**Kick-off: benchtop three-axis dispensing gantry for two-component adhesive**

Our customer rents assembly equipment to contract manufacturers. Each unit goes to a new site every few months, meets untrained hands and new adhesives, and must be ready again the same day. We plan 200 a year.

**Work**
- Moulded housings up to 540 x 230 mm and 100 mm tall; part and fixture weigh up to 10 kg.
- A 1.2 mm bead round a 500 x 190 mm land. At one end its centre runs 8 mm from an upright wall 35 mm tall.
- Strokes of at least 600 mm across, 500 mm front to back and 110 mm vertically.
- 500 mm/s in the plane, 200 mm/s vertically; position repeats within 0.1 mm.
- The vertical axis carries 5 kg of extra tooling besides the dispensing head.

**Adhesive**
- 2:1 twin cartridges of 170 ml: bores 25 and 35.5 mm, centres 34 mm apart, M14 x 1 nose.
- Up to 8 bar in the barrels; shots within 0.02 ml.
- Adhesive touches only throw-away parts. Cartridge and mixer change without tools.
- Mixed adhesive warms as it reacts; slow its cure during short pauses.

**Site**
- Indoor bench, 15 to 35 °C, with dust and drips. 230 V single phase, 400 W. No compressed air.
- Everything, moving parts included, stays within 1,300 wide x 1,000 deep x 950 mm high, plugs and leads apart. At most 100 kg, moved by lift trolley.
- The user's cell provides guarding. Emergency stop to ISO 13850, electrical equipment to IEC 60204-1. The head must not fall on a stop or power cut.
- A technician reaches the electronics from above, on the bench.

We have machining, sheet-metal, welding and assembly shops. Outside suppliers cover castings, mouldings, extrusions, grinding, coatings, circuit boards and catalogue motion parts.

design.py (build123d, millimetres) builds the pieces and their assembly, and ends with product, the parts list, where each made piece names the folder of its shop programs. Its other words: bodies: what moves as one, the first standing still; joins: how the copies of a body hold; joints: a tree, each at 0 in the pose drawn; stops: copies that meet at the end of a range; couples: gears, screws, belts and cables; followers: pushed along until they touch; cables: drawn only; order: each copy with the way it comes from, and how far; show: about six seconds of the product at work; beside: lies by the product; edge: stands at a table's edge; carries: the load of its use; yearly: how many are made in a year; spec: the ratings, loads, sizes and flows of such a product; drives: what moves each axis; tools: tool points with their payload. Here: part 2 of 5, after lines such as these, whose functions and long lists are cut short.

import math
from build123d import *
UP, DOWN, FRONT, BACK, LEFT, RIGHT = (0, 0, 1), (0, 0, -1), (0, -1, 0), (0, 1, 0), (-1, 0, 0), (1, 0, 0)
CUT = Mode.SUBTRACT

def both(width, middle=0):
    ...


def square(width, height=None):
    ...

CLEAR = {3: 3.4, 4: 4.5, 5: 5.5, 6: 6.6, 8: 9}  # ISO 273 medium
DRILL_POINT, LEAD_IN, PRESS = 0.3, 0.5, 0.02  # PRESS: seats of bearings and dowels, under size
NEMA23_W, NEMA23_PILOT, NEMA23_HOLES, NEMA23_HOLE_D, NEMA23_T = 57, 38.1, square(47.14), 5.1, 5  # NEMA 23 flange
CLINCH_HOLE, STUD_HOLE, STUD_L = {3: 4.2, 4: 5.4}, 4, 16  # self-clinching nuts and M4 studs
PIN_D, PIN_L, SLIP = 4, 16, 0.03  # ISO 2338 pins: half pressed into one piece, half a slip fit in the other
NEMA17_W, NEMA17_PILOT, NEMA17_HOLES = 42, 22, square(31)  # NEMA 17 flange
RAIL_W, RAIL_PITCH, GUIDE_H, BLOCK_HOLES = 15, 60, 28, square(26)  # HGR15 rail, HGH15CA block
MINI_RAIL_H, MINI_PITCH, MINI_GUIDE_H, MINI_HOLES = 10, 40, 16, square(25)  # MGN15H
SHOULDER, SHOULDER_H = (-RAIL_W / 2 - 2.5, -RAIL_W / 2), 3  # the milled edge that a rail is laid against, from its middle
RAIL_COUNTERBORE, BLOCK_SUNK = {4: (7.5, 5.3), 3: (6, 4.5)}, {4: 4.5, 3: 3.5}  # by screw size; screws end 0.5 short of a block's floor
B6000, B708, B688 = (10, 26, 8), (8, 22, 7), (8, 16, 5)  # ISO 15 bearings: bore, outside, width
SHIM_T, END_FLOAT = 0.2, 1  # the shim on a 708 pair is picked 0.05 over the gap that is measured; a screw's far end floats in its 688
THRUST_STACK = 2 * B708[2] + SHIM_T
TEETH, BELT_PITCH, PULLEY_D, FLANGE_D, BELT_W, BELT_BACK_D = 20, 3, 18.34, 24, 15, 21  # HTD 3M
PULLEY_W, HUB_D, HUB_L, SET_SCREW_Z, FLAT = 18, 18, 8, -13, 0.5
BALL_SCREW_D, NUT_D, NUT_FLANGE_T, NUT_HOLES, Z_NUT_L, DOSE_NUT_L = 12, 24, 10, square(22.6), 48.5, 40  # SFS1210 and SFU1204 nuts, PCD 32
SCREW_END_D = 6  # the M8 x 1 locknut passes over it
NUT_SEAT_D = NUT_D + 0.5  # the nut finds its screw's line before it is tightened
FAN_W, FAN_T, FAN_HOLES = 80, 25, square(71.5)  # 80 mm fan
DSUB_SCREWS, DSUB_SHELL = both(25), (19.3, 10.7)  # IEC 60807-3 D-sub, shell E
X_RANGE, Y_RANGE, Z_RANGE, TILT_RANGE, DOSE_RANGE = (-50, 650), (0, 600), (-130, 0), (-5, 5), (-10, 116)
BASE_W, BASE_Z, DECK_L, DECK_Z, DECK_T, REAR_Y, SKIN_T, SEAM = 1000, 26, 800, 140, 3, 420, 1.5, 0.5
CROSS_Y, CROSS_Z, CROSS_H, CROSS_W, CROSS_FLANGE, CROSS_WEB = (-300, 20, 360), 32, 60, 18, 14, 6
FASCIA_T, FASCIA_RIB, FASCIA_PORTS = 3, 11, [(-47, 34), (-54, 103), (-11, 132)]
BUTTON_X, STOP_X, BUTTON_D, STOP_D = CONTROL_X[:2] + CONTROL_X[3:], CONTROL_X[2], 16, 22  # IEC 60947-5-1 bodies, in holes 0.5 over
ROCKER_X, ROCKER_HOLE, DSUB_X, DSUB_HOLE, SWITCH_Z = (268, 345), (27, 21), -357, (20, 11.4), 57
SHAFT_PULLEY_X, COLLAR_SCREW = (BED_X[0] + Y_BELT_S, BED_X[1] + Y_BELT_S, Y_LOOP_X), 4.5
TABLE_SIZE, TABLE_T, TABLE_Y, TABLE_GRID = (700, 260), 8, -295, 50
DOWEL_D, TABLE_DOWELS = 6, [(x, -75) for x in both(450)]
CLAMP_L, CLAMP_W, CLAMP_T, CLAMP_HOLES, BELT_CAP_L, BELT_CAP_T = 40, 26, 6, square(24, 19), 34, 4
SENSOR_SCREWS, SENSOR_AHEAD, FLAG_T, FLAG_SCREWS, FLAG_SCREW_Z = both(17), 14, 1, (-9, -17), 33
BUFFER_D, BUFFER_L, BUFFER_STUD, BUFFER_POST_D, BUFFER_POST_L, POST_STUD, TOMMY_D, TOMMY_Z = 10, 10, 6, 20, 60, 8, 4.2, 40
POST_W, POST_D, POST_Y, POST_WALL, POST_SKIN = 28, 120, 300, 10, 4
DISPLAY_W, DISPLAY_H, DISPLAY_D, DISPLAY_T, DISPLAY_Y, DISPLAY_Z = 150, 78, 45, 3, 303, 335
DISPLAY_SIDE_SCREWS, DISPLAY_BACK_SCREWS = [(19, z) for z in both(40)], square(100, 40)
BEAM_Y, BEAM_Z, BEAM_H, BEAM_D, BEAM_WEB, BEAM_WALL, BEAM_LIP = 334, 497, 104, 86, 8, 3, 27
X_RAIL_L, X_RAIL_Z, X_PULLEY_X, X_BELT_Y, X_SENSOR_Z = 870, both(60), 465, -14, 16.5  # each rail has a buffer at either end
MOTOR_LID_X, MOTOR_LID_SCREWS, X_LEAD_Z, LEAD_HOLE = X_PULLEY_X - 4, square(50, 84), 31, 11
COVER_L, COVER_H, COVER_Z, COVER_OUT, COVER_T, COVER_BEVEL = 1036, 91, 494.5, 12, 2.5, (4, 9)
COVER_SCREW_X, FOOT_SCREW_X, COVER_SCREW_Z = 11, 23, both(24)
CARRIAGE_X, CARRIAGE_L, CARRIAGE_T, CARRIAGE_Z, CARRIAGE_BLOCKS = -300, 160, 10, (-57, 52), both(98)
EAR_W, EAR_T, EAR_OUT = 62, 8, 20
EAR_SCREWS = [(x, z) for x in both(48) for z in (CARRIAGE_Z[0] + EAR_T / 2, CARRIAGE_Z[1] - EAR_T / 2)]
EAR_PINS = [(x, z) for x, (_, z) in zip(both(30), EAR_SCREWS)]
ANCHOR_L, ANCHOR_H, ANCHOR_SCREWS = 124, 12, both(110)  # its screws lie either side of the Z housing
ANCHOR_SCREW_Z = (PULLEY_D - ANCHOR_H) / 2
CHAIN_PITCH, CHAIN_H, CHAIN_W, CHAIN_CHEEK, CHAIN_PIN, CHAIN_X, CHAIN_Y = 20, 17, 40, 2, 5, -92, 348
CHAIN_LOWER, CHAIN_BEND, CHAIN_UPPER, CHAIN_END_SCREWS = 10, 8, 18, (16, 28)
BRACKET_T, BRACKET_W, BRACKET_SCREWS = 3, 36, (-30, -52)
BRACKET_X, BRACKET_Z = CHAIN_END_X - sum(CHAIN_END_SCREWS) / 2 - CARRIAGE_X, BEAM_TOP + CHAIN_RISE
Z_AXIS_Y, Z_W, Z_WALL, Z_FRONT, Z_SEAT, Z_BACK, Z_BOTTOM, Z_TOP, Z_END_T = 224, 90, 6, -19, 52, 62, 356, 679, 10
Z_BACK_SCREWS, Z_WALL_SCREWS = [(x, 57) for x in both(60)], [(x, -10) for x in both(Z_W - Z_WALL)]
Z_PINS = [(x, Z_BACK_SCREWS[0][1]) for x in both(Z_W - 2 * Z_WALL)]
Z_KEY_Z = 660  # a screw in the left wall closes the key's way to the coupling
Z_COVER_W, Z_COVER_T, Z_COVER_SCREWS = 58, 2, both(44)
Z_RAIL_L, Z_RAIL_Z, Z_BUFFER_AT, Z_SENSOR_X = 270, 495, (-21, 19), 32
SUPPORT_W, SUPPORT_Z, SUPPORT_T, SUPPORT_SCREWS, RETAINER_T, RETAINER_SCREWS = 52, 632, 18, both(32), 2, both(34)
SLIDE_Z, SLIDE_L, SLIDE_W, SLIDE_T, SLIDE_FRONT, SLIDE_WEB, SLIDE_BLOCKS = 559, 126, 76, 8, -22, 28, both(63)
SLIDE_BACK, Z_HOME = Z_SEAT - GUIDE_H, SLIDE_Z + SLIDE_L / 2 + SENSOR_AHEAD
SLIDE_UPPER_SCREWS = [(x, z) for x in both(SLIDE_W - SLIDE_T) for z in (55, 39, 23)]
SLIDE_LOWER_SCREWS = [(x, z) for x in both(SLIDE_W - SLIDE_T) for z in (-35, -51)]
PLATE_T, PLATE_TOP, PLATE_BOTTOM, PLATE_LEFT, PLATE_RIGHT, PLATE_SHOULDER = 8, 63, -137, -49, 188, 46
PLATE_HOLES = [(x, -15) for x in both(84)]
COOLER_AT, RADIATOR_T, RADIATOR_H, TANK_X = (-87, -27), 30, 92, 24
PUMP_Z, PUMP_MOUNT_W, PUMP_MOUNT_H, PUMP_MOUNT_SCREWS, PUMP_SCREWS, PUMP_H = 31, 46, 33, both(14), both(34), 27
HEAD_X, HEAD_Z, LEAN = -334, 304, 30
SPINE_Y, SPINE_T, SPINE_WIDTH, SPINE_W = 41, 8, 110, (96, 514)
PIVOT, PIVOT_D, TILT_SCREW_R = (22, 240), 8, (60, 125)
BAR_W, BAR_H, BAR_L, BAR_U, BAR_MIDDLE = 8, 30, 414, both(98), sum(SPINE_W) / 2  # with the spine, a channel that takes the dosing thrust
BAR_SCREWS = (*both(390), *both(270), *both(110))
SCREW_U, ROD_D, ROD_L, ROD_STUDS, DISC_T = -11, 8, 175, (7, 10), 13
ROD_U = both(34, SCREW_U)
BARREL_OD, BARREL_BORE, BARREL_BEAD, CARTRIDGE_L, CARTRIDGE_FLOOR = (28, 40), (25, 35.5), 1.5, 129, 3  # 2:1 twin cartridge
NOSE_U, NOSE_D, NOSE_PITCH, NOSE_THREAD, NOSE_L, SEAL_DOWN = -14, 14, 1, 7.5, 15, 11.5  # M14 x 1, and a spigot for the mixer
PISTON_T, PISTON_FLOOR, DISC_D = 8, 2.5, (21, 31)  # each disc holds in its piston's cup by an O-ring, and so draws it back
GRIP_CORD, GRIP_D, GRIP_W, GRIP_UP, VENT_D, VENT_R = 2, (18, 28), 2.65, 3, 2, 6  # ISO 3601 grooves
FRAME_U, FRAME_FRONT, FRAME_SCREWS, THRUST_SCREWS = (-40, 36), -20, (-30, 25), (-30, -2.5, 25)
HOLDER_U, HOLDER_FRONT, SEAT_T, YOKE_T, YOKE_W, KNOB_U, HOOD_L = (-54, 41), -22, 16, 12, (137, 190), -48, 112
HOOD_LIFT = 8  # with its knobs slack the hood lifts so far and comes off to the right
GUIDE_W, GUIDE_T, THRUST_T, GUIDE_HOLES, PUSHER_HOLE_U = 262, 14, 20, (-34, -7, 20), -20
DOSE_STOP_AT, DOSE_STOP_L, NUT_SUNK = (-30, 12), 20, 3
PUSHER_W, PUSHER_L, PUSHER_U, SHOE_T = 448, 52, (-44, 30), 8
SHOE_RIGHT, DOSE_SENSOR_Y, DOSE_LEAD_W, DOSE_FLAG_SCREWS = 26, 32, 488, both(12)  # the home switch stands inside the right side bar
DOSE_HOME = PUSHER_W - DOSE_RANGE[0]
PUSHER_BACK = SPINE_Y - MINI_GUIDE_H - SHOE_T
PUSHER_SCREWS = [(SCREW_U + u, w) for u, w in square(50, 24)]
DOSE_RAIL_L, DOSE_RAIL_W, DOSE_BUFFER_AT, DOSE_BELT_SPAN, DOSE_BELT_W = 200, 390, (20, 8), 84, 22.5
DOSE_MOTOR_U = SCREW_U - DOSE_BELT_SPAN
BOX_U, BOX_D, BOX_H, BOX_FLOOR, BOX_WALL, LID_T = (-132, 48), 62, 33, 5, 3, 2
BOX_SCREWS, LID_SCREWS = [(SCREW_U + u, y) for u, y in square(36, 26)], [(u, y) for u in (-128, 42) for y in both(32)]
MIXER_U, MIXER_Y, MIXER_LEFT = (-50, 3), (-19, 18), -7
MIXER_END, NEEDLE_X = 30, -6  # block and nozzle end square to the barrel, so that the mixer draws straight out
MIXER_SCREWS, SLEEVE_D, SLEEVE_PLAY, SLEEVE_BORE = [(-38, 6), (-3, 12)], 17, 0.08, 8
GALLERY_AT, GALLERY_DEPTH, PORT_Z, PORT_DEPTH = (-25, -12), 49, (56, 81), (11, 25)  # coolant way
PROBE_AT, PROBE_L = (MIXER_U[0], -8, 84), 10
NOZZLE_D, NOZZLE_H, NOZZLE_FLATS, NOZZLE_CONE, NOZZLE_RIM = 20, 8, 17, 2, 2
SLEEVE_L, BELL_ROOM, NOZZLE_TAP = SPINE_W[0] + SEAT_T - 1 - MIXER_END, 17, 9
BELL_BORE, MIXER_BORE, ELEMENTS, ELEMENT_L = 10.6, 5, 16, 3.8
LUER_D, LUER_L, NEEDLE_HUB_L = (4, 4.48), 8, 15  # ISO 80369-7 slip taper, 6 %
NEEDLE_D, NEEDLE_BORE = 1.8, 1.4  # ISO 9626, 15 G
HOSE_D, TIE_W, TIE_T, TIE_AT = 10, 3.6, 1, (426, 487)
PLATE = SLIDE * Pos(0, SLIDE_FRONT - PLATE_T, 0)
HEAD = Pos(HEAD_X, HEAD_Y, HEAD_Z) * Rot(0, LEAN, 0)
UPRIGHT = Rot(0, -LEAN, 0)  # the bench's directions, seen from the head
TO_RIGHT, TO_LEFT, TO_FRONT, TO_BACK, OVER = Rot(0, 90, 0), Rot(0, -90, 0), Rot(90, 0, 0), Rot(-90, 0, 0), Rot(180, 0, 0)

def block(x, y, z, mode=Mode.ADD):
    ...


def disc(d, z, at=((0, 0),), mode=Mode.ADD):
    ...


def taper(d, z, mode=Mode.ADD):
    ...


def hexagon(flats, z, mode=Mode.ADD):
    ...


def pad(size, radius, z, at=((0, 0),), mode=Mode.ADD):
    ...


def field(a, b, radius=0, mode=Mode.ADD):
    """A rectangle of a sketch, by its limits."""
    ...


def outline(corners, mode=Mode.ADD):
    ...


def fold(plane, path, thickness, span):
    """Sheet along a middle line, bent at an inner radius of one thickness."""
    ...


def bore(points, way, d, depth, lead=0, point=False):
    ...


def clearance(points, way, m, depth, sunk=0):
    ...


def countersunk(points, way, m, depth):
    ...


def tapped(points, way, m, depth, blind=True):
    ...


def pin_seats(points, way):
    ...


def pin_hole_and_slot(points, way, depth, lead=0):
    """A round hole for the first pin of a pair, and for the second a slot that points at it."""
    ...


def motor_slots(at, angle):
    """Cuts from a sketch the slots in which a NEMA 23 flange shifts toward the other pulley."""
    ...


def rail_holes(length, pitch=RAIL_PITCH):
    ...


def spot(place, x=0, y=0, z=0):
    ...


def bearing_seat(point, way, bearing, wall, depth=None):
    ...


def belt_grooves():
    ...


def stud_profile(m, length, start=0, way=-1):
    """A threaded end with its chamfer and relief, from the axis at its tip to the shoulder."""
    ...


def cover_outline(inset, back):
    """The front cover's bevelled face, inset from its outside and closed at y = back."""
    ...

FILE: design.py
def make_cover_foot():
    step = (COVER_L - BASE_W) / 2 + SEAM
    with BuildPart() as foot:
        with BuildSketch(Plane.YZ):
            outline(cover_outline(COVER_T, 0))
        extrude(amount=step)
        with BuildSketch(Plane.YZ.offset(step)):
            outline(cover_outline(0, 0))
        extrude(amount=POST_W - step)
        clearance([(x, 0, z) for x in (COVER_SCREW_X, FOOT_SCREW_X) for z in COVER_SCREW_Z], BACK, 3, COVER_OUT)
    return foot.part


def make_motor_lid():
    with BuildPart() as lid:
        with BuildSketch(Plane.XZ):
            RectangleRounded(76, 96, 3)
            with GridLocations(9, 0, 5, 1):
                SlotOverall(44, 4, rotation=90, mode=CUT)
        extrude(amount=-LID_T)
        clearance([(x, 0, z) for x, z in MOTOR_LID_SCREWS], FRONT, 3, LID_T)
    return lid.part


def make_display_case():
    back, corner = DISPLAY_D - DISPLAY_T / 2, 4 * DISPLAY_T
    (left, right), (low, high) = both(DISPLAY_W - DISPLAY_T), both(DISPLAY_H - DISPLAY_T)
    with BuildPart() as case:
        fold(Plane.XY, [(left, 0), (left, back), (right, back), (right, 0)], DISPLAY_T, both(DISPLAY_H - corner - 2))
        fold(Plane.YZ, [(0, low), (back, low), (back, high), (0, high)], DISPLAY_T, both(DISPLAY_W - corner - 2))
        clearance([(-DISPLAY_W / 2, y, z) for y, z in DISPLAY_SIDE_SCREWS], LEFT, 4, DISPLAY_T)
        clearance([(x, DISPLAY_D, z) for x, z in DISPLAY_BACK_SCREWS], BACK, 3, DISPLAY_T)
        bore([(-30, DISPLAY_D, 0)], BACK, 14, DISPLAY_T)  # for the plug
    return case.part


def make_x_carriage():  # its ears pass over and under the cover
    with BuildPart() as carriage:
        block(both(CARRIAGE_L), (-CARRIAGE_T, 0), CARRIAGE_Z)
        for _, z in EAR_SCREWS[:2]:
            block(both(EAR_W), (-EAR_OUT, 0), both(EAR_T, z))
        blocks = [(at + x, -CARRIAGE_T, rail + z) for at in CARRIAGE_BLOCKS for rail in X_RAIL_Z for x, z in BLOCK_HOLES]
        clearance(blocks, FRONT, 4, CARRIAGE_T, sunk=BLOCK_SUNK[4])
        clearance([(x, -CARRIAGE_T, ANCHOR_SCREW_Z) for x in ANCHOR_SCREWS], FRONT, 4, CARRIAGE_T, sunk=BLOCK_SUNK[4])
        tapped([(x, -EAR_OUT, z) for x, z in EAR_SCREWS], FRONT, 4, 12)
        pin_seats([(x, -EAR_OUT, z) for x, z in EAR_PINS], FRONT)
        for x, way in zip(both(CARRIAGE_L), (LEFT, RIGHT)):
            tapped([(x, -CARRIAGE_T / 2, z) for z in X_RAIL_Z], way, 4, 8)
        tapped([(-CARRIAGE_L / 2, GUIDE_H - FLAG_SCREW_Z, X_SENSOR_Z + z) for z in FLAG_SCREWS], LEFT, 3, 6)
    return carriage.part


def make_belt_anchor():  # slides out sideways between the guide blocks
    face = -GUIDE_H - X_BELT_Y
    with BuildPart() as anchor:
        block(both(ANCHOR_L), (face, CLAMP_W / 2), (-ANCHOR_H, 0))
        belt_grooves()
        tapped(CLAMP_HOLES, UP, 3, ANCHOR_H, blind=False)
        tapped([(x, face, -ANCHOR_H / 2) for x in ANCHOR_SCREWS], FRONT, 4, 9)
    return anchor.part


def make_chain_bracket():
    middle, reach = BRACKET_T / 2, CHAIN_Y - Z_AXIS_Y - Z_BACK
    with BuildPart() as bracket:
        fold(Plane.YZ, [(middle, -62), (middle, -middle), (reach + CHAIN_W / 2, -middle)], BRACKET_T, both(BRACKET_W))
        clearance([(0, 0, z) for z in BRACKET_SCREWS], FRONT, 4, BRACKET_T)
        bore([(x, reach, 0) for x in both(CHAIN_END_SCREWS[1] - CHAIN_END_SCREWS[0])], UP, CLINCH_HOLE[4], BRACKET_T)
    return bracket.part


# ---- Z axis
def make_z_housing():
    wall = Z_BACK - Z_SEAT
    with BuildPart() as housing:
        with BuildSketch():
            field(both(Z_W), (Z_FRONT, Z_BACK), 1)
            field(both(Z_W - 2 * Z_WALL), (2 * Z_FRONT, Z_SEAT), 1, CUT)
        extrude(amount=Z_TOP - Z_BOTTOM)
        with Locations((0, 0, -Z_BOTTOM)):
            block(SHOULDER, (Z_SEAT - SHOULDER_H, Z_SEAT), (Z_BOTTOM, Z_RAIL_Z + Z_RAIL_L / 2))
            tapped([(0, Z_BACK, Z_RAIL_Z + z) for z in rail_holes(Z_RAIL_L)], BACK, 4, wall, blind=False)
            tapped([(Z_SENSOR_X, Z_BACK, Z_HOME + z) for z in SENSOR_SCREWS], BACK, 3, wall, blind=False)
            bore([(-Z_SENSOR_X, Z_BACK, BRACKET_Z + CHAIN_H / 2)], BACK, 9, wall)  # for the switch's lead
            tapped([(BRACKET_X, Z_BACK, BRACKET_Z + z) for z in BRACKET_SCREWS], BACK, 4, wall, blind=False)
            clearance([(x, Z_BACK, BEAM_Z + z) for x, z in EAR_SCREWS], BACK, 4, wall)
            bore([(x, Z_BACK, BEAM_Z + z) for x, z in EAR_PINS], BACK, PIN_D + SLIP, wall, LEAD_IN)
            tapped([(-Z_W / 2, 0, Z_KEY_Z)], LEFT, 4, Z_WALL, blind=False)
            countersunk([(x, Z_BACK, SUPPORT_Z + SUPPORT_T / 2) for x in SUPPORT_SCREWS], BACK, 5, wall)
            for z, way in ((Z_BOTTOM, DOWN), (Z_TOP, UP)):
                tapped([(x, y, z) for x, y in Z_BACK_SCREWS], way, 4, 12)
                tapped([(x, y, z) for x, y in Z_WALL_SCREWS], way, 3, 8)
                pin_seats([(x, y, z) for x, y in Z_PINS], way)
    return housing.part


def make_z_motor_plate():
    with BuildPart() as plate:
        with BuildSketch():
            field(both(Z_W), (-30, Z_BACK), 1)
        extrude(amount=Z_END_T)
        bore([(0, 0, Z_END_T)], UP, NEMA23_PILOT, Z_END_T, LEAD_IN)
        tapped(NEMA23_HOLES, DOWN, 4, Z_END_T, blind=False)
        clearance(Z_BACK_SCREWS, DOWN, 4, Z_END_T)
        clearance(Z_WALL_SCREWS, DOWN, 3, Z_END_T)
        pin_hole_and_slot(Z_PINS, DOWN, Z_END_T)
    return plate.part


def make_z_foot():
    front = Z_FRONT + Z_COVER_T
    with BuildPart() as foot:
        with BuildSketch():
            field(both(Z_W), (front, Z_BACK), 1)
        extrude(amount=-Z_END_T)
        bearing_seat((0, 0, 0), UP, B688, Z_END_T)
        clearance(Z_BACK_SCREWS, UP, 4, Z_END_T)
        clearance(Z_WALL_SCREWS, UP, 3, Z_END_T)
        pin_hole_and_slot(Z_PINS, UP, Z_END_T, LEAD_IN)
        tapped([Z_BUFFER_AT], UP, 4, Z_END_T, blind=False)
        tapped([(x, front, -Z_END_T / 2) for x in Z_COVER_SCREWS], FRONT, 3, 7)
    return foot.part


def make_screw_support():
    front = Z_FRONT + Z_COVER_T
    with BuildPart() as support:
        block(both(SUPPORT_W), (front, Z_SEAT), (0, SUPPORT_T))
        bearing_seat((0, 0, SUPPORT_T), UP, B708, SUPPORT_T, THRUST_STACK)
        tapped([(x, 0, SUPPORT_T) for x in RETAINER_SCREWS], UP, 3, 7)
        tapped([Z_BUFFER_AT], DOWN, 4, 8)
        tapped([(x, Z_SEAT, SUPPORT_T / 2) for x in SUPPORT_SCREWS], BACK, 5, 12)
        tapped([(x, front, SUPPORT_T / 2) for x in Z_COVER_SCREWS], FRONT, 3, 7)
    return support.part


def make_bearing_retainer():
    with BuildPart() as retainer:
        with BuildSketch():
            RectangleRounded(44, 30, 4)
            Circle((B708[1] - 3) / 2, mode=CUT)
        extrude(amount=RETAINER_T)
        clearance([(x, 0) for x in RETAINER_SCREWS], DOWN, 3, RETAINER_T)
    return retainer.part


Z_COVER_HOLES = [(x, 0, z - Z_BOTTOM) for x in Z_COVER_SCREWS for z in (Z_BOTTOM - Z_END_T / 2, SUPPORT_Z + SUPPORT_T / 2)]


def make_z_cover():
    with BuildPart() as cover:
        with BuildSketch(Plane.XZ):
            field(both(Z_COVER_W), (-Z_END_T, Z_TOP - Z_BOTTOM - SEAM), 1)
        extrude(amount=-Z_COVER_T)
        clearance(Z_COVER_HOLES, FRONT, 3, Z_COVER_T)
    return cover.part


def make_z_slide():  # its cheeks pass either side of the cover
    floor, inside = SLIDE_BACK - SLIDE_T, both(SLIDE_W - 2 * SLIDE_T)
    with BuildPart() as slide:
        block(both(SLIDE_W), (SLIDE_FRONT, SLIDE_BACK), both(SLIDE_L))
        block(inside, (SLIDE_FRONT, Z_FRONT + Z_COVER_T + 1), both(SLIDE_L), CUT)
        with BuildSketch(Plane.XZ.offset(-floor)):
            for end in (-1, 1):
                field(inside, (end * SLIDE_WEB / 2, end * SLIDE_L), 10)
        extrude(amount=floor - SLIDE_FRONT, mode=CUT)
        bore([(0, 0, -SLIDE_WEB / 2)], DOWN, NUT_SEAT_D, SLIDE_WEB, LEAD_IN)
        tapped([(x, y, -SLIDE_WEB / 2) for x, y in NUT_HOLES], DOWN, 4, 11)
        clearance([(x, floor, at + z) for at in SLIDE_BLOCKS for x, z in BLOCK_HOLES], FRONT, 4, SLIDE_T, sunk=BLOCK_SUNK[4])
        tapped([(x, SLIDE_FRONT, z) for x, z in SLIDE_UPPER_SCREWS + SLIDE_LOWER_SCREWS], FRONT, 4, 10)
        tapped([(Z_SENSOR_X + x, Z_SEAT - FLAG_SCREW_Z, SLIDE_L / 2) for x in FLAG_SCREWS], UP, 3, 6)
    return slide.part


# ---- Head plate and pump
def make_head_plate():
    cooler_x, cooler_z = COOLER_AT
    run = (PLATE_SHOULDER - PLATE_BOTTOM) * math.tan(math.radians(LEAN))
    with BuildPart() as plate:
        with BuildSketch(Plane.XZ) as shape:
            outline([(PLATE_LEFT, PLATE_TOP), (PLATE_RIGHT, PLATE_TOP), (PLATE_RIGHT, PLATE_SHOULDER), (PLATE_RIGHT - run, PLATE_BOTTOM), (PLATE_LEFT, PLATE_BOTTOM)])
            field((cooler_x - FAN_W / 2 - 2, 0), both(RADIATOR_H, cooler_z))
            fillet(shape.vertices(), 6)
            with Locations(COOLER_AT):  # air way behind the radiator
                Circle(34, mode=CUT)
            field((-20, 62), (-118, -72), 8, CUT)  # saves weight
        extrude(amount=-PLATE_T)
        clearance([(x, PLATE_T, z) for x, z in SLIDE_UPPER_SCREWS + [(cooler_x + x, cooler_z + z) for x, z in FAN_HOLES]], BACK, 4, PLATE_T)
        countersunk([(x, 0, z) for x, z in SLIDE_LOWER_SCREWS], FRONT, 4, PLATE_T)
        tapped([(x, 0, z) for x, z in PLATE_HOLES], FRONT, 5, PLATE_T, blind=False)
        countersunk([(x, PLATE_T, PUMP_Z + PUMP_MOUNT_H / 2) for x in PUMP_MOUNT_SCREWS], BACK, 4, PLATE_T)
        with Locations(PLATE.inverse() * HEAD * Pos(PIVOT[0], SPINE_Y + SPINE_T, PIVOT[1])):
            bore([(0, 0, 0)], FRONT, PIVOT_D - PRESS, PLATE_T, LEAD_IN)
            tapped([(0, 0, r) for r in TILT_SCREW_R], FRONT, 6, PLATE_T, blind=False)
    return plate.part


def make_pump_mount():
    half = PUMP_MOUNT_W / 2
    with BuildPart() as mount:
        pad((PUMP_MOUNT_W, PUMP_MOUNT_W), 2, (0, PUMP_MOUNT_H))
        bore([(0, 0, 0)], DOWN, NEMA17_PILOT, PUMP_MOUNT_H, LEAD_IN)
        with Locations(Pos(0, -half, PUMP_MOUNT_H / 2) * TO_BACK):  # window to the coupling
            pad((16, 18), 4, (0, half), mode=CUT)
        clearance(NEMA17_HOLES, DOWN, 3, PUMP_MOUNT_H, sunk=7)
        tapped([(x, 0) for x in PUMP_SCREWS], DOWN, 3, 9)
        tapped([(x, half, PUMP_MOUNT_H / 2) for x in PUMP_MOUNT_SCREWS], BACK, 4, 9.5)
    return mount.part


# ---- Dosing head
SPINE_SCREWS = ([(u, w) for u in FRAME_SCREWS for w in (*YOKE_W, GUIDE_W + GUIDE_T / 2)]
                + [(u, w) for u in THRUST_SCREWS for w in (SPINE_W[0] + SEAT_T / 2, SPINE_W[1] - THRUST_T / 2)])


def make_head_spine():
    with BuildPart() as spine:
        with BuildSketch(Plane.XZ):
            field(both(SPINE_WIDTH), SPINE_W, 2)
            for r in TILT_SCREW_R:  # tilt slots
                with BuildLine(mode=Mode.PRIVATE):
                    arc = CenterArc(PIVOT, r, 90 + TILT_RANGE[0], TILT_RANGE[1] - TILT_RANGE[0])
                SlotArc(arc, 6.2, mode=CUT)
        extrude(amount=-SPINE_T)
        bore([(PIVOT[0], SPINE_T, PIVOT[1])], BACK, PIVOT_D + SLIP, SPINE_T, LEAD_IN)
        countersunk([(u, SPINE_T, w) for u, w in SPINE_SCREWS], BACK, 5, SPINE_T)
        countersunk([(u, SPINE_T, BAR_MIDDLE + w) for u in BAR_U for w in BAR_SCREWS], BACK, 4, SPINE_T)
        tapped([(SCREW_U, SPINE_T, DOSE_RAIL_W + w) for w in rail_holes(DOSE_RAIL_L, MINI_PITCH)], BACK, 3, SPINE_T, blind=False)
    return spine.part


def make_side_bar():
    with BuildPart() as bar:
        block(both(BAR_W), (-BAR_H, 0), both(BAR_L))
        tapped([(0, 0, w) for w in BAR_SCREWS], BACK, 4, 10)
        with Locations((BAR_W / 2, DOSE_SENSOR_Y - SPINE_Y, -BAR_MIDDLE)):  # for the home switch and its lead
            clearance([(0, 0, DOSE_HOME + w) for w in SENSOR_SCREWS], RIGHT, 3, BAR_W)
            bore([(0, 0, DOSE_LEAD_W)], RIGHT, LEAD_HOLE, BAR_W)
    return bar.part


def bevelled(u, front, back, bevel=10):
    """The section of the blocks along the barrel."""
    return [(u[0], front), (u[1] - bevel, front), (u[1], front + bevel), (u[1], back), (u[0], back)]


def make_thrust_block():
    with BuildPart() as thrust:
        with BuildSketch():
            outline(bevelled(FRAME_U, FRAME_FRONT, SPINE_Y))
        extrude(amount=-THRUST_T)
        bearing_seat((SCREW_U, 0, 0), UP, B708, THRUST_T, THRUST_STACK)
        tapped(BOX_SCREWS, UP, 4, 13)
        tapped([(*DOSE_BUFFER_AT, -THRUST_T)], DOWN, 4, 8)
        tapped([(u, SPINE_Y, -THRUST_T / 2) for u in THRUST_SCREWS], BACK, 5, 14)
    return thrust.part


def make_guide_bar():
    with BuildPart() as guide:
        with BuildSketch():
            outline(bevelled(FRAME_U, FRAME_FRONT, SPINE_Y))
        extrude(amount=GUIDE_T)
        bearing_seat((SCREW_U, 0, GUIDE_T), UP, B688, GUIDE_T)
        bore([(u, 0, GUIDE_T) for u in ROD_U], UP, ROD_D + 1, GUIDE_T, LEAD_IN)  # the rail alone guides the rods
        tapped([(*DOSE_STOP_AT, GUIDE_T)], UP, 4, 8)
        tapped([(u, FRAME_FRONT, GUIDE_T / 2) for u in GUIDE_HOLES], FRONT, 4, 7)
        tapped([(u, SPINE_Y, GUIDE_T / 2) for u in FRAME_SCREWS], BACK, 5, 14)
    return guide.part

def make_pusher():
    end = PUSHER_L / 2
    with BuildPart() as pusher:
        with BuildSketch():
            outline(bevelled(PUSHER_U, FRAME_FRONT, PUSHER_BACK))
        extrude(amount=end, both=True)
        bore([(SCREW_U, 0, end)], UP, BALL_SCREW_D + 2, PUSHER_L)
        block(both(42, SCREW_U), (FRAME_FRONT, PUSHER_BACK), (end - NUT_SUNK, end), CUT)
        bore([(SCREW_U, 0, end - NUT_SUNK)], UP, NUT_SEAT_D, DOSE_NUT_L - NUT_FLANGE_T + 1, LEAD_IN)
        tapped([(SCREW_U + u, y, end - NUT_SUNK) for u, y in NUT_HOLES], UP, 4, 11)
        tapped([(u, 0, -end) for u in ROD_U], DOWN, 5, 12)
        clearance([(u, FRAME_FRONT, w) for u, w in PUSHER_SCREWS], FRONT, 4, PUSHER_BACK - FRAME_FRONT, sunk=14)
        tapped([(PUSHER_HOLE_U, FRAME_FRONT, w) for _, w in PUSHER_SCREWS[:2]], FRONT, 4, 4)
    return pusher.part


def make_pusher_shoe():
    with BuildPart() as shoe:
        block((PUSHER_U[0], SHOE_RIGHT), (0, SHOE_T), both(PUSHER_L))
        clearance([(SCREW_U + u, 0, w) for u, w in MINI_HOLES], FRONT, 3, SHOE_T, sunk=BLOCK_SUNK[3])
        tapped([(u, 0, w) for u, w in PUSHER_SCREWS], FRONT, 4, SHOE_T, blind=False)
        tapped([(SHOE_RIGHT, SHOE_T / 2, w) for w in DOSE_FLAG_SCREWS], RIGHT, 3, 6)
    return shoe.part


def make_dose_flag():
    blade = DOSE_SENSOR_Y - PUSHER_BACK
    with BuildPart() as flag:
        fold(Plane.XY, [(FLAG_T / 2, 0), (FLAG_T / 2, blade), (10, blade)], FLAG_T, both(10))
        block((0, FLAG_T), (0, SHOE_T), both(20))
        clearance([(0, SHOE_T / 2, w) for w in DOSE_FLAG_SCREWS], LEFT, 3, FLAG_T)
    return flag.part


def make_push_rod():
    with BuildPart() as rod:
        with BuildSketch(Plane.XZ):
            outline(stud_profile(5, ROD_STUDS[0]) + [(ROD_D / 2, 0), (ROD_D / 2, ROD_L)] + stud_profile(5, ROD_STUDS[1], ROD_L, 1)[::-1])
        revolve(axis=Axis.Z)
    return rod.part


def plunger_disc(k):
    groove = both(GRIP_W, GRIP_UP - DISC_T)
    with BuildPart() as plunger:
        disc(DISC_D[k], (-DISC_T, 0))
        chamfer(plunger.edges().sort_by(Axis.Z)[0], LEAD_IN)
        disc(DISC_D[k], groove, mode=CUT)
        disc(GRIP_D[k], groove)
        tapped([(0, 0, 0)], UP, 5, DISC_T, blind=False)
        bore([(x, 0) for x in both(2 * VENT_R)], UP, VENT_D, DISC_T)  # they vent the cup and take a pin spanner
    return plunger.part


def make_hardener_disc():
    return plunger_disc(0)


def make_resin_disc():
    return plunger_disc(1)


def make_belt_box():
    with BuildPart() as box:
        with BuildSketch():
            outline(bevelled(BOX_U, *both(BOX_D)))
            motor_slots((DOSE_MOTOR_U, 0), 0)
        extrude(amount=BOX_H)
        with BuildSketch(Plane.XY.offset(BOX_FLOOR)):
            field((BOX_U[0] + 8, BOX_U[1] - 12), both(BOX_D - 2 * BOX_WALL), 5.5)
        extrude(amount=BOX_H, mode=CUT)
        bore([(SCREW_U, 0)], DOWN, B708[1] - 3, BOX_FLOOR)  # the floor holds the thrust bearings down
        bore([(u, BOX_D / 2, DOSE_BELT_W + SET_SCREW_Z) for u in (DOSE_MOTOR_U, SCREW_U)], BACK, 7, BOX_WALL)  # to the pulleys' set screws
        clearance(BOX_SCREWS, DOWN, 4, BOX_FLOOR)
        tapped([(u, y, BOX_H) for u, y in LID_SCREWS], UP, 3, 7)
    return box.part


def make_belt_box_lid():
    with BuildPart() as lid:
        with BuildSketch():
            outline(bevelled(BOX_U, *both(BOX_D)))
        extrude(amount=LID_T)
        clearance(LID_SCREWS, DOWN, 3, LID_T)
    return lid.part


def cradle(slots):
    """The section of the cartridge holder, with slots (u, width) that open to the front."""
    with BuildSketch() as section:
        field(HOLDER_U, (HOLDER_FRONT, SPINE_Y), 2)
        field((-SPINE_WIDTH, BAR_U[0] + BAR_W / 2 + 1), (SPINE_Y - BAR_H - 2, 2 * SPINE_Y), 3.2, CUT)  # clears the left side bar
        for u, width in slots:
            with Locations((u, HOLDER_FRONT)):
                SlotCenterToCenter(-2 * HOLDER_FRONT, width + 0.4, rotation=90, mode=CUT)
    return section.sketch


def make_cartridge_seat():
    section = cradle([(NOSE_U, SLEEVE_D)])
    with BuildPart() as seat:
        extrude(section, SEAT_T)
        clearance([(u, y, SEAT_T) for u, y in MIXER_SCREWS], UP, 4, SEAT_T, sunk=8)
        tapped([(u, SPINE_Y, SEAT_T / 2) for u in THRUST_SCREWS], BACK, 5, 14)
    return seat.part


def make_cartridge_yoke():
    section = cradle(zip(ROD_U, BARREL_OD))
    with BuildPart() as yoke:
        extrude(section, YOKE_T / 2, both=True)
        block(ROD_U, (HOLDER_FRONT, 7), both(YOKE_T), CUT)  # blunts the ridge between the barrels
        tapped([(u, SPINE_Y, 0) for u in FRAME_SCREWS], BACK, 5, 14)
        tapped([(KNOB_U, HOLDER_FRONT, 0)], FRONT, 5, 14)
    return yoke.part


def knob_slots():
    """Bayonet slots, open to the left: its weight keeps the hood on the slackened knobs."""
    with BuildSketch() as slots:
        with Locations(*[(KNOB_U, w - SPINE_W[0]) for w in YOKE_W]):
            Circle(CLEAR[5] / 2)
            field(both(CLEAR[5]), (-HOOD_LIFT, 0))
            field((-20, CLEAR[5] / 2), both(CLEAR[5], -HOOD_LIFT), 2)
    return slots.sketch


def make_hood():
    front, right, toe, slots = HOLDER_FRONT - SKIN_T / 2, HOLDER_U[1] + SKIN_T / 2 + SEAM, HOLDER_U[1] - 4, knob_slots()
    with BuildPart() as hood:
        fold(Plane.XY, [(HOLDER_U[0] - 2, front), (right, front), (right, SPINE_Y - BAR_H - 1)], SKIN_T, (0, HOOD_L))
        with BuildSketch(Plane.XZ.offset(-HOLDER_FRONT)):  # its lower edge lies level
            outline([(-8, 0), (MIXER_U[1], (MIXER_U[1] - toe) * math.tan(math.radians(LEAN))), (toe, 0)])
        extrude(amount=SKIN_T)
        with BuildSketch(Plane.XZ.offset(-HOLDER_FRONT)):
            add(slots)
        extrude(amount=SKIN_T, mode=CUT)
    return hood.part


def make_clamp_plate():  # bonded to the hood
    slots = knob_slots()
    with BuildPart() as plate:
        with BuildSketch(Plane.XZ):
            field((HOLDER_U[0] - 2, SCREW_U), (5, HOOD_L), 2)
            add(slots, mode=CUT)
        extrude(amount=DECK_T)
    return plate.part


def make_mixing_block():
    """The water jacket round the throw-away mixer; no adhesive touches it."""
    top, (sin, cos) = SPINE_W[0], (math.sin(math.radians(LEAN)), math.cos(math.radians(LEAN)))
    with BuildPart() as mixer:
        with BuildSketch(Plane.XZ.offset(-MIXER_Y[1])):
            outline([(MIXER_U[0], top), (MIXER_U[1], top), (MIXER_U[1], MIXER_END),
                     ((MIXER_LEFT - MIXER_END * sin) / cos, MIXER_END), (MIXER_U[0], (MIXER_LEFT - MIXER_U[0] * cos) / sin)])
        extrude(amount=MIXER_Y[1] - MIXER_Y[0])
        bore([(NOSE_U, 0, MIXER_END)], DOWN, SLEEVE_D, top - MIXER_END, LEAD_IN)
        tapped([(u, y, top) for u, y in MIXER_SCREWS], UP, 4, 10)
        tapped([PROBE_AT], LEFT, 4, 7)
        bore([(*GALLERY_AT, top)], UP, 5, GALLERY_DEPTH, point=True)
        tapped([(*GALLERY_AT, top)], UP, 6, 8, blind=False)
        with Locations(UPRIGHT):
            for z, depth in zip(PORT_Z, PORT_DEPTH):
                mouth = [(MIXER_LEFT, GALLERY_AT[1], z)]
                bore(mouth, LEFT, 4.2, depth, point=True)
                tapped(mouth, LEFT, 5, 6, blind=False)
    return mixer.part


def make_nozzle():
    """A dry sleeve over the mixer. Screwed by hand onto the cartridge's nose, it holds the mixer on and the cartridge on its seat."""
    with BuildPart() as nozzle:
        disc(SLEEVE_D - SLEEVE_PLAY, (0, SLEEVE_L))
        chamfer(nozzle.edges().sort_by(Axis.Z)[-1], LEAD_IN)
        disc(NOZZLE_D, (-NOZZLE_H, 0))
        chamfer(nozzle.edges().sort_by(Axis.Z)[0], NOZZLE_CONE)
        for x in both(NOZZLE_FLATS + NOZZLE_D):
            block(both(NOZZLE_D, x), both(NOZZLE_D), (-NOZZLE_H, -NOZZLE_RIM), CUT)
        bore([(0, 0, SLEEVE_L)], UP, SLEEVE_BORE, SLEEVE_L + NOZZLE_H)
        bore([(0, 0, SLEEVE_L)], UP, NOSE_D - NOSE_PITCH, BELL_ROOM, point=True)
        bore([(0, 0, SLEEVE_L)], UP, NOSE_D, NOZZLE_TAP)
    return nozzle.part


# ---- Standard and bought parts
SCREW_STANDARD = {"Cap": "ISO4762", "Button": "ISO7380", "Flat": "ISO10642", "Set": "ISO4026"}
CAP_HEAD, CAP_KEY, SMALL_KEY = {3: 5.5, 4: 7, 5: 8.5, 6: 10}, {3: 2.5, 4: 3, 5: 4, 6: 5}, {3: 2, 4: 2.5, 5: 3, 6: 4, 8: 5}


def screw_size(name):
    return [int(n) for n in name.rpartition("M")[2].split("x")]


def make_screw(name):
    kind, (m, length) = name.split()[0], screw_size(name)
    tip = min(0.12 * m, 0.6)
    if kind == "Cap":
        r = CAP_HEAD[m] / 2
        head, key = [(m / 2, 0), (r, 0), (r, 0.9 * m), (0.9 * r, m)], CAP_KEY[m]
    elif kind == "Button":
        head, key = [(m / 2, 0), (0.95 * m, 0), (0.95 * m, 0.08 * m), (0.86 * m, 0.22 * m), (0.42 * m, 0.55 * m)], SMALL_KEY[m]
    elif kind == "Flat":
        head, key = [(m / 2, -0.62 * m), (1.12 * m, 0)], SMALL_KEY[m]
    else:
        head, key = [(m / 2, 0)], m / 2
    top = head[-1][1]
    with BuildPart() as screw:
        with BuildSketch(Plane.XZ):
            outline([(0, -length), (m / 2 - tip, -length), (m / 2, tip - length), *head, (0, top)])
        revolve(axis=Axis.Z)
        hexagon(key, (top - (0.55 if kind == "Cap" else 0.4) * m, top), CUT)
    return screw.part


def make_nut(m, flats, height):
    with BuildPart() as nut:
        hexagon(flats, (0, height))
        disc(m, (0, height), mode=CUT)
    return nut.part


def make_lock_nut():
    with BuildPart() as nut:
        hexagon(7, (0, 3.2))
        taper((6.6, 5.6), (3.2, 5))
        disc(4, (0, 5), mode=CUT)
    return nut.part


def make_clinch_nut(m, d):
    with BuildPart() as nut:
        disc(d, (0, m / 2))
        disc(CLINCH_HOLE[m], (-0.9, 0))
        disc(m, both(2 * m), mode=CUT)
    return nut.part


def make_clinch_stud():  # drawn without its head, which sinks flush into the sheet
    with BuildPart() as pin:
        disc(STUD_HOLE, (0, STUD_L))
        chamfer(pin.edges().sort_by(Axis.Z)[-1], LEAD_IN)
    return pin.part


def make_stop_spacer():
    with BuildPart() as spacer:
        hexagon(7, (0, DOSE_STOP_L))
        disc(4, (-BUFFER_STUD, 0))
        bore([(0, 0, DOSE_STOP_L)], UP, 4, 8)
    return spacer.part


def make_ring(inside, outside, width):
    with BuildPart() as ring:
        disc(outside, (0, width))
        disc(inside, (0, width), mode=CUT)
    return ring.part


def make_inner_ring(bearing):
    d, outside, width = bearing
    return make_ring(d, d + 0.32 * (outside - d), width)


def make_outer_ring(bearing):
    """With its balls and seals, which lie a little below its faces."""
    d, outside, width = bearing
    with BuildPart() as ring:
        disc(outside, (0, width))
        chamfer(ring.edges().filter_by(GeomType.CIRCLE), 0.3)
        disc(d + 0.32 * (outside - d) + 0.1, (0, width), mode=CUT)
        for z in (0, width):
            disc(outside - 4, both(0.4, z), mode=CUT)
    return ring.part


def make_dowel(d, length):
    with BuildPart() as dowel:
        disc(d, (0, length))
        chamfer(dowel.edges().filter_by(GeomType.CIRCLE), d / 10)
    return dowel.part


def make_locating_pin(diamond=False):
    with BuildPart() as pin:
        disc(DOWEL_D, (0, PIN_L - 4))
        chamfer(pin.edges().sort_by(Axis.Z)[0], LEAD_IN)
        taper((DOWEL_D, 2), (PIN_L - 4, PIN_L))
        fillet(pin.edges().sort_by(Axis.Z)[-1], 1)
        if diamond:  # relieved toward the round pin
            with BuildSketch(Plane.XY.offset(TABLE_T)):
                Circle(DOWEL_D)
                outline([(-2.2, 0), (0, -4.2), (2.2, 0), (0, 4.2)], CUT)
            extrude(amount=PIN_L, mode=CUT)
    return pin.part


def make_rail(length, height=RAIL_W, pitch=RAIL_PITCH, m=4):
    with BuildPart() as rail:
        with BuildSketch(Plane.YZ):
            field(both(RAIL_W), (0, height))
            with Locations(*[(y, height - 3.5) for y in both(RAIL_W)]):
                RegularPolygon(1.8, 4, mode=CUT)
        extrude(amount=length / 2, both=True)
        mouths = [(x, 0, height) for x in rail_holes(length, pitch)]
        clearance(mouths, UP, m, height)
        bore(mouths, UP, *RAIL_COUNTERBORE[m])
    return rail.part


def make_guide_block(length=61.4, width=34, height=GUIDE_H, rail=RAIL_W, holes=BLOCK_HOLES, m=4):
    with BuildPart() as runner:
        with BuildSketch(Plane.YZ):
            field(both(width), (4.3, height), 1)
            field(both(RAIL_W + 0.06), (0, rail + 0.03), mode=CUT)
            with Locations(*[(y, rail - 3.5) for y in both(RAIL_W + 0.08)]):
                RegularPolygon(1.8, 4)
        extrude(amount=length / 2, both=True)
        bore([(x, y, height) for x, y in holes], UP, m, m + 1)
    return runner.part


def motor_case(width, z, corner):
    with BuildSketch(Plane.XY.offset(z[0])) as section:
        Rectangle(width, width)
        chamfer(section.vertices(), corner)
    extrude(section.sketch, z[1] - z[0])


def corner_flutes(z):
    pad((16, 16), 4.5, z, square(54), CUT)


def make_stepper(length, width=NEMA23_W, pilot=NEMA23_PILOT, holes=NEMA23_HOLES, m=4, shaft=8):
    """Flange at z = 0, the shaft's side up, the socket toward -x."""
    with BuildPart() as motor:
        motor_case(width - 0.6, (-length, 0), width / 8)
        motor_case(width, (-2 * m - 2, 0), 3)
        motor_case(width, (-length, 2 * m + 2 - length), 3)
        disc(pilot - 0.05, (0, 1.6))
        block((-width / 2 - 6, 0), both(14), (3 - length, 12 - length))
        if width == NEMA23_W:
            bore(holes, UP, NEMA23_HOLE_D, NEMA23_T)
            corner_flutes((-length, -NEMA23_T))
        else:
            bore(holes, UP, m, 4.5)
        disc(shaft + 0.06, (6 - length, 2), mode=CUT)
    return motor.part


def make_rotor(inside, length, d=8):
    with BuildPart() as rotor:
        disc(d, (-inside, length))
        chamfer(rotor.edges().sort_by(Axis.Z)[-1], 0.4)
        block((d / 2 - FLAT, d), both(d), (3, length), CUT)
    return rotor.part


def make_z_brake():
    with BuildPart() as brake:
        motor_case(NEMA23_W - 2, (0, 6), 5)
        corner_flutes((0, 6))
        disc(52, (6, 34))
        chamfer(brake.edges().sort_by(Axis.Z)[-1], 2)
    return brake.part


GEARBOX_L, ADAPTER_L, DOSE_MOTOR_L, ENCODER_L = 53, 40, 25, 16
OUTPUT_IN, ROTOR_IN, ROTOR_GAP, ROTOR_BORE = 35, 18, 0.2, 8.06  # the output and the motor's shaft inside the geared motor
ROTOR_OUT = ADAPTER_L + GEARBOX_L - OUTPUT_IN - ROTOR_GAP


def make_dose_gearbox():
    with BuildPart() as gearbox:
        motor_case(NEMA23_W, (-10, 0), 3)
        disc(55, (-GEARBOX_L, 0))
        for z in ((-30, -11), (1 - GEARBOX_L, -31)):
            disc(NEMA23_W - 0.5, z)
        motor_case(NEMA23_W, (-GEARBOX_L - ADAPTER_L, -GEARBOX_L), 6)
        disc(NEMA23_PILOT - 0.05, (0, 1.6))
        bore([(12, -NEMA23_W / 2, -GEARBOX_L - 9)], FRONT, 8, 8)  # to the input clamp
        bore(NEMA23_HOLES, UP, 4, 9)
        disc(ROTOR_BORE, (-GEARBOX_L - ADAPTER_L, 2), mode=CUT)
    return gearbox.part


def make_dose_motor():
    with BuildPart() as motor:
        motor_case(NEMA23_W - 3, (-DOSE_MOTOR_L, 0), 7)
        motor_case(NEMA23_W, (-DOSE_MOTOR_L, -1.5), 6)
        disc(ROTOR_BORE, (-ROTOR_IN - ROTOR_GAP, 0), mode=CUT)
    return motor.part


def make_dose_encoder():
    with BuildPart() as encoder:
        motor_case(NEMA23_W, (-ENCODER_L, 0), 6)
        block((-NEMA23_W / 2 - 9, -NEMA23_W / 2), both(30), (-ENCODER_L, DOSE_MOTOR_L))  # socket
    return encoder.part


def toothed_wheel():
    disc(PULLEY_D, both(PULLEY_W))
    with PolarLocations(PULLEY_D / 2 - 0.3, TEETH):
        disc(1.8, both(PULLEY_W - 2), mode=CUT)
    for z in both(PULLEY_W - 1):
        disc(FLANGE_D, both(1, z))


def make_pulley(d):
    with BuildPart() as pulley:
        toothed_wheel()
        disc(HUB_D, both(HUB_L, SET_SCREW_Z))
        disc(d + 0.02, both(60), mode=CUT)
        bore([(HUB_D / 2, 0, SET_SCREW_Z)], RIGHT, 4, HUB_D / 2)
    return pulley.part


def make_idler():
    with BuildPart() as idler:
        toothed_wheel()
        disc(8.06, both(PULLEY_W), mode=CUT)
    return idler.part


def make_belt(span):  # drawn without its teeth
    with BuildPart() as belt:
        with BuildSketch(), Locations((span / 2, 0)):
            SlotCenterToCenter(span, BELT_BACK_D)
            SlotCenterToCenter(span, PULLEY_D, mode=CUT)
        extrude(amount=BELT_W / 2, both=True)
    return belt.part


def make_collar():
    with BuildPart() as collar:
        disc(14, (0, 1))
        disc(HUB_D, (1, 8))
        disc(B6000[0] + 0.02, (0, 8), mode=CUT)
        bore([(HUB_D / 2, 0, COLLAR_SCREW)], RIGHT, 4, HUB_D / 2)
    return collar.part


def make_ball_screw(span, end_l, flat=False):
    """Bought with machined ends; z = 0 is the shoulder under the thrust bearings."""
    journal, length = 2 * B708[2] + 5, span - THRUST_STACK - END_FLOAT
    with BuildPart() as screw:
        disc(BALL_SCREW_D, (-length, 0))
        disc(B708[0], (-length - 8, journal))
        disc(SCREW_END_D, (journal, journal + end_l))
        chamfer(screw.edges().filter_by(GeomType.CIRCLE).sort_by(Axis.Z)[::-1][:1] + screw.edges().sort_by(Axis.Z)[:1], 0.4)
        if flat:
            block((SCREW_END_D / 2 - FLAT, SCREW_END_D), both(SCREW_END_D), (journal + 1, journal + end_l), CUT)
    return screw.part


def make_ball_nut(length):
    with BuildPart() as nut:
        disc(40, (-NUT_FLANGE_T, 0))
        block(both(40), both(30), both(40), Mode.INTERSECT)
        disc(NUT_D - 0.04, (0, length - NUT_FLANGE_T))
        disc(BALL_SCREW_D + 0.06, both(80), mode=CUT)
        clearance(NUT_HOLES, UP, 4, NUT_FLANGE_T)
    return nut.part


def make_coupling(d, length, lower, upper, meet):  # drawn without its two clamp screws
    with BuildPart() as coupling:
        disc(d - 3, (0, length))
        for z in (length / 6, 5 * length / 6):
            disc(d, both(length / 3, z))
            block((0, d), both(0.8), both(length / 3, z), CUT)
        disc(lower, (0, meet), mode=CUT)
        disc(upper, (meet, length), mode=CUT)
    return coupling.part


def make_buffer():
    with BuildPart() as buffer:
        taper((BUFFER_D, BUFFER_D - 1), (0, BUFFER_L))
        disc(4, (-BUFFER_STUD, 0))
    return buffer.part


def make_foot():
    with BuildPart() as foot:
        taper((36, 44), (SKIN_T - CROSS_Z, 0))
        disc(8, (0, 10))
    return foot.part


def make_home_switch():
    with BuildPart() as switch:
        block(both(24), both(11), (0, 3))
        for y in both(7.5):
            block(both(7), both(3.5, y), (0, 16))
        clearance([(x, 0) for x in SENSOR_SCREWS], DOWN, 3, 3)
    return switch.part


def chain_cheeks(eyes, pins, middle):
    """Outer cheeks with eyes at x = eyes, inner cheeks with pins at x = pins, and the posts between them."""
    outer, inner = CHAIN_W / 2 - CHAIN_CHEEK, CHAIN_W / 2 - 2 * CHAIN_CHEEK - 0.2
    with Locations(TO_FRONT, TO_BACK):
        block(middle, both(CHAIN_H), (inner, CHAIN_W / 2))
        if eyes is not None:
            disc(CHAIN_H, (outer, CHAIN_W / 2), [(eyes, 0)])
            block((eyes, middle[0]), both(CHAIN_H), (outer, CHAIN_W / 2))
            disc(CHAIN_PIN + 0.3, (outer, CHAIN_W / 2), [(eyes, 0)], CUT)
        if pins is not None:
            disc(CHAIN_H, (inner, inner + CHAIN_CHEEK), [(pins, 0)])
            block((middle[1], pins), both(CHAIN_H), (inner, inner + CHAIN_CHEEK))
            disc(CHAIN_PIN, (inner, CHAIN_W / 2), [(pins, 0)])


def make_chain_link():
    middle = CHAIN_PITCH / 2
    with BuildPart() as link:
        chain_cheeks(0, CHAIN_PITCH, both(2, middle))
        for length, z in ((12, 1 - CHAIN_H / 2), (7, CHAIN_H / 2 - 1)):
            block(both(length, middle), both(CHAIN_W - 4 * CHAIN_CHEEK - 1), both(2, z))
            block((middle - 1, middle + length / 2), both(CHAIN_W - 3 * CHAIN_CHEEK), both(2, z))
    return link.part


def make_chain_end(eyes, pins):
    """Its joint at x = 0, its floor toward -x."""
    with BuildPart() as end:
        chain_cheeks(eyes, pins, (-34, -9))
        block((-34, -9), both(CHAIN_W), (-CHAIN_H / 2, 3 - CHAIN_H / 2))
        with GridLocations(0, 7, 1, 5):  # the leads are tied to this comb; the ties are left out
            block((-42, -34), both(4), (1.5 - CHAIN_H / 2, 3 - CHAIN_H / 2))
        countersunk([(-x, 0, 3 - CHAIN_H / 2) for x in CHAIN_END_SCREWS], UP, 4, 3)
    return end.part


def make_grommet(hole, radius, wall):
    width, length = hole
    with BuildPart() as grommet:
        pad((width + 0.4, length + 0.4), radius + 0.2, (0, wall))
        pad((width + 3, length + 3), radius + 1.5, (wall, wall + 1.5))
        pad((width - 2, length - 2), radius - 1, (0, wall + 1.5), mode=CUT)
    return grommet.part


def make_cable_bush(hole, wall):
    with BuildPart() as bush:
        disc(hole + 0.4, (-wall, 0))
        disc(hole + 3, (0, 1.5))
        disc(hole - 3, (-wall, 1.5), mode=CUT)
    return bush.part


def make_fan():
    with BuildPart() as fan:
        pad((FAN_W, FAN_W), 4, (0, FAN_T))
        disc(FAN_W - 4, (0, FAN_T), mode=CUT)
        with PolarLocations(0, 2, 45, 180):
            block(both(FAN_W), both(4), (0, 3))
        disc(32, (0, 3))
        disc(12, (0, 18))
        clearance(FAN_HOLES, DOWN, 4, FAN_T)
    return fan.part


def make_impeller():
    with BuildPart() as impeller:
        disc(32, (4, 23))
        with Locations((0, 0, 13.5)), PolarLocations(24, 7):
            Box(24, 18, 1.2, rotation=(45, 0, 0))
        disc(12.1, (4, 18.05), mode=CUT)
    return impeller.part


def make_fan_guard():
    with BuildPart() as guard:
        with BuildSketch():
            for r in range(37, 6, -6):
                Circle(r + 0.6)
                Circle(r - 0.6, mode=CUT)
            for angle in (45, -45):
                Rectangle(100, 1.6, rotation=angle)
            with Locations(*FAN_HOLES):
                Circle(4)
                Circle(CLEAR[4] / 2, mode=CUT)
        extrude(amount=1.6)
    return guard.part


def barb():
    disc(6, (0, 12))
    taper((7.5, 6), (7, 12))


def make_radiator():
    """Its back at z = 0, y up."""
    with BuildPart() as radiator:
        pad((FAN_W, RADIATOR_H), 4, (0, RADIATOR_T))
        with GridLocations(5, 0, 13, 1):
            block(both(3.5), both(62), (0, RADIATOR_T), CUT)
        with Locations(Pos(-16, RADIATOR_H / 2, RADIATOR_T - 8)):
            block(both(12), (0, 12), both(12))
            with Locations(Pos(-6, 6, 0) * TO_LEFT):
                barb()
        bore(FAN_HOLES, DOWN, 4, 10)
        bore([(x, y, RADIATOR_T) for x, y in FAN_HOLES], UP, 4, 10)
    return radiator.part


def make_tank():
    with BuildPart() as tank:
        pad((32, 28), 4, (0, 31))
        disc(20, (31, 37))
        with Locations(Pos(-8, -14, 22) * TO_FRONT):
            barb()
    return tank.part


def make_pump_head():
    with BuildPart() as pump:
        pad((NEMA17_W, NEMA17_W), 3, (-PUMP_H, 0))
        disc(NEMA17_PILOT - 0.05, (0, 1.6))
        disc(5.06, (-15, 2), mode=CUT)
        clearance([(x, 0, -PUMP_H) for x in PUMP_SCREWS], DOWN, 3, PUMP_H, sunk=4)
    return pump.part


def make_pump_ports():
    with BuildPart() as ports:
        pad((27, 38), 3, (-10, 0))
        with Locations(*[Pos(x, -10, -10) * OVER for x in both(16)]):
            barb()
    return ports.part


def make_hose_barb():
    with BuildPart() as fitting:
        disc(5, (-4.5, 0))
        hexagon(10, (0, 5))
        with Locations((0, 0, 5)):
            barb()
        disc(3, (-5, 17), mode=CUT)
    return fitting.part


def make_hose_clip():
    with BuildPart() as clip:
        disc(HOSE_D + 1.2, (1.5, 6.5))
        block(both(4), (-HOSE_D / 2 - 3, 0), (1.5, 6.5))
        block(both(2.8), (-HOSE_D / 2 - 2.4, 0), (1.5, 6.5), CUT)
        disc(HOSE_D - 0.4, (1.5, 6.5), mode=CUT)
    return clip.part


def cable_tie(bundle, head):
    """A band round this section, with its head at x = head."""
    with BuildPart() as tie:
        with BuildSketch():
            add(bundle)
            offset(amount=TIE_T)
            field((head, head + 4), both(5), 1)
            field((head, head + 7), both(TIE_T))
            add(bundle, mode=CUT)
        extrude(amount=TIE_W / 2, both=True)
    return tie.part


def make_motor_tie():
    half = NEMA23_W / 2
    with BuildSketch() as bundle:
        Rectangle(NEMA23_W, NEMA23_W)
        chamfer(bundle.vertices(), 6)
        outline([(-half, half - 6), (-half - 3, 1), (-half - 3, -1), (-half, 6 - half)])
    return cable_tie(bundle.sketch, half)


def make_gearbox_tie():
    r = (NEMA23_W - 0.5) / 2
    with BuildSketch() as bundle:
        Circle(r)
        outline([(-24, 14), (-r - 3.2, 1), (-r - 3.2, -1), (-24, -14)])
    return cable_tie(bundle.sketch, r)


def make_hose_tie():
    with BuildSketch() as bundle:
        SlotCenterToCenter(HOSE_D, HOSE_D - 1, 90)
    return cable_tie(bundle.sketch, (HOSE_D - 1) / 2)


def make_probe():
    with BuildPart() as probe:
        disc(4, (-6, PROBE_L))
        hexagon(7, (0, 4))
    return probe.part


def make_cartridge():
    groove = both(2, -SEAL_DOWN)
    with BuildPart() as cartridge:
        block(ROD_U, both(NOSE_D - 1), (0, CARTRIDGE_L))
        pad((72, 42), 12, (CARTRIDGE_L - 3, CARTRIDGE_L), [(-8, 0)])
        for u, d in zip(ROD_U, BARREL_OD):
            disc(d, (0, CARTRIDGE_L), [(u, 0)])
        with Locations((NOSE_U, 0)):
            disc(NOSE_D, (-NOSE_THREAD, 0))
            disc(BELL_BORE - 0.2, (-NOSE_L, 0))
            disc(BELL_BORE, groove, mode=CUT)
            disc(8.2, groove)
            disc(6.6, (-NOSE_L, CARTRIDGE_FLOOR + 4), mode=CUT)
            block(both(1), both(7), (-NOSE_L, CARTRIDGE_FLOOR + 4))  # keeps resin and hardener apart as far as the mixer
        for u, d in zip(ROD_U, BARREL_BORE):
            disc(d, (CARTRIDGE_FLOOR, CARTRIDGE_L - BARREL_BEAD), [(u, 0)], CUT)
            disc(d - 0.8, (CARTRIDGE_FLOOR, CARTRIDGE_L), [(u, 0)], CUT)  # the bead at the mouth strips the piston off its disc
    return cartridge.part


def make_piston(k):
    """z = 0 is the floor of its cup."""
    with BuildPart() as piston:
        disc(BARREL_BORE[k] - 0.06, (-PISTON_FLOOR, PISTON_T - PISTON_FLOOR))  # drawn without its sealing lips
        bore([(0, 0, PISTON_T - PISTON_FLOOR)], UP, DISC_D[k] + 0.2, PISTON_T - PISTON_FLOOR, 0.8)
    return piston.part


def make_o_ring(inside, cord):
    with BuildPart() as ring:
        Torus((inside + cord) / 2, cord / 2)
    return ring.part


def make_static_mixer():
    """Bell, tube and Luer tip in one; z = 0 is the tip's root."""
    tube, bell, top = SLEEVE_BORE / 2 - 0.1, BELL_BORE / 2 + 1, SLEEVE_L - 7
    shoulder = SLEEVE_L - BELL_ROOM - 0.1
    neck = shoulder - 2 * DRILL_POINT * (bell - tube)
    with BuildPart() as mixer:
        with BuildSketch(Plane.XZ):
            outline([(1.2, -LUER_L), (LUER_D[0] / 2, -LUER_L), (LUER_D[1] / 2, 0), (tube, 0), (tube, neck), (bell, shoulder), (bell, top), (bell - 0.5, top),
                     (BELL_BORE / 2, top - 1), (BELL_BORE / 2, shoulder + 2.5), (MIXER_BORE / 2, shoulder + 1), (MIXER_BORE / 2, 2), (1.2, 0)])
        revolve(axis=Axis.Z)
        for k in range(ELEMENTS):
            with Locations(Pos(0, 0, 3 + ELEMENT_L * k) * Rot(0, 0, 90 * k)):
                block(both(0.6), both(MIXER_BORE + 1), (0, ELEMENT_L + 0.2))
    return mixer.part


def make_needle():
    """On the mixer's axis, and bent to point straight down; z = 0 is the root of the Luer tip."""
    tip = spot(UPRIGHT, NEEDLE_X) - (NOSE_U, 0, MIXER_END)
    knee = tip.Z + tip.X / math.tan(math.radians(LEAN))
    with BuildPart() as needle:
        with BuildLine(Plane.XZ):
            FilletPolyline((0, 4 - NEEDLE_HUB_L), (0, knee), (tip.X, tip.Z), radius=6)
        with BuildSketch(Plane.XY.offset(4 - NEEDLE_HUB_L)):
            Circle(NEEDLE_D / 2)
            Circle(NEEDLE_BORE / 2, mode=CUT)
        sweep()
        with BuildSketch(Plane.XZ):
            outline([(LUER_D[1] / 2, 0), (3.5, 0), (3.2, -NEEDLE_HUB_L), (0.8, -NEEDLE_HUB_L), (0.8, 4 - NEEDLE_HUB_L), (LUER_D[0] / 2, -LUER_L - 1), (LUER_D[0] / 2, -LUER_L)])
        revolve(axis=Axis.Z)
        disc(SLEEVE_BORE, (-1, 0), mode=CUT)
    return needle.part


def make_knob(wings):
    with BuildPart() as knob:
        disc(5, (-16, 0))
        disc(13, (0, 16))
        with PolarLocations(8, wings):
            pad((18, 8), 3.5, (6, 15))
    return knob.part


def make_push_button():
    with BuildPart() as button:
        taper((19, 16), (0, 2))
        disc(12, (0, 3))
        disc(BUTTON_D, (-14, 0))
        disc(13, (-28, 0))
    return button.part


def make_stop_switch():
    with BuildPart() as switch:
        taper((34, 28), (0, 9))
        disc(STOP_D, (-14, 0))
        disc(20, (-38, 0))
    return switch.part


def make_stop_mushroom():
    with BuildPart() as mushroom:
        disc(18, (9, 14))
        disc(28, (14, 25))
        fillet(mushroom.edges().sort_by(Axis.Z)[-1], 4)
    return mushroom.part


def make_rocker_switch():
    width, height = ROCKER_HOLE
    with BuildPart() as switch:
        pad((width + 3, height + 3), 1.5, (0, 2))
        pad((width - 0.2, height - 0.2), 2.5, (-20, 0))
        block(both(width + 1), both(8), (-FASCIA_T - 3, -FASCIA_T - 0.05))  # spring catches
        for x in both(width - 3.4):
            block(both(1.2, x), both(height), (-16, 0), CUT)
    return switch.part


def make_rocker():
    with BuildPart() as rocker:
        with BuildSketch(Plane.XZ):
            outline([(-10, 2), (10, 2), (10, 7), (0, 4), (-10, 3.5)])
        extrude(amount=8, both=True)
    return rocker.part


def make_pendant_socket():
    with BuildPart() as socket:
        pad((31, 12.5), 1, (0, 1))
        pad(DSUB_SHELL, 2.5, (-10, 0))
        pad((16.3, 7.9), 2.5, (1, 6))
        clearance([(x, 0) for x in DSUB_SCREWS], DOWN, 3, 1)
    return socket.part

def make_jack_screw():
    with BuildPart() as jack:
        hexagon(5, (0, 5.5))
        disc(3, (-5, 0))
        disc(3, (1, 5.5), mode=CUT)
    return jack.part
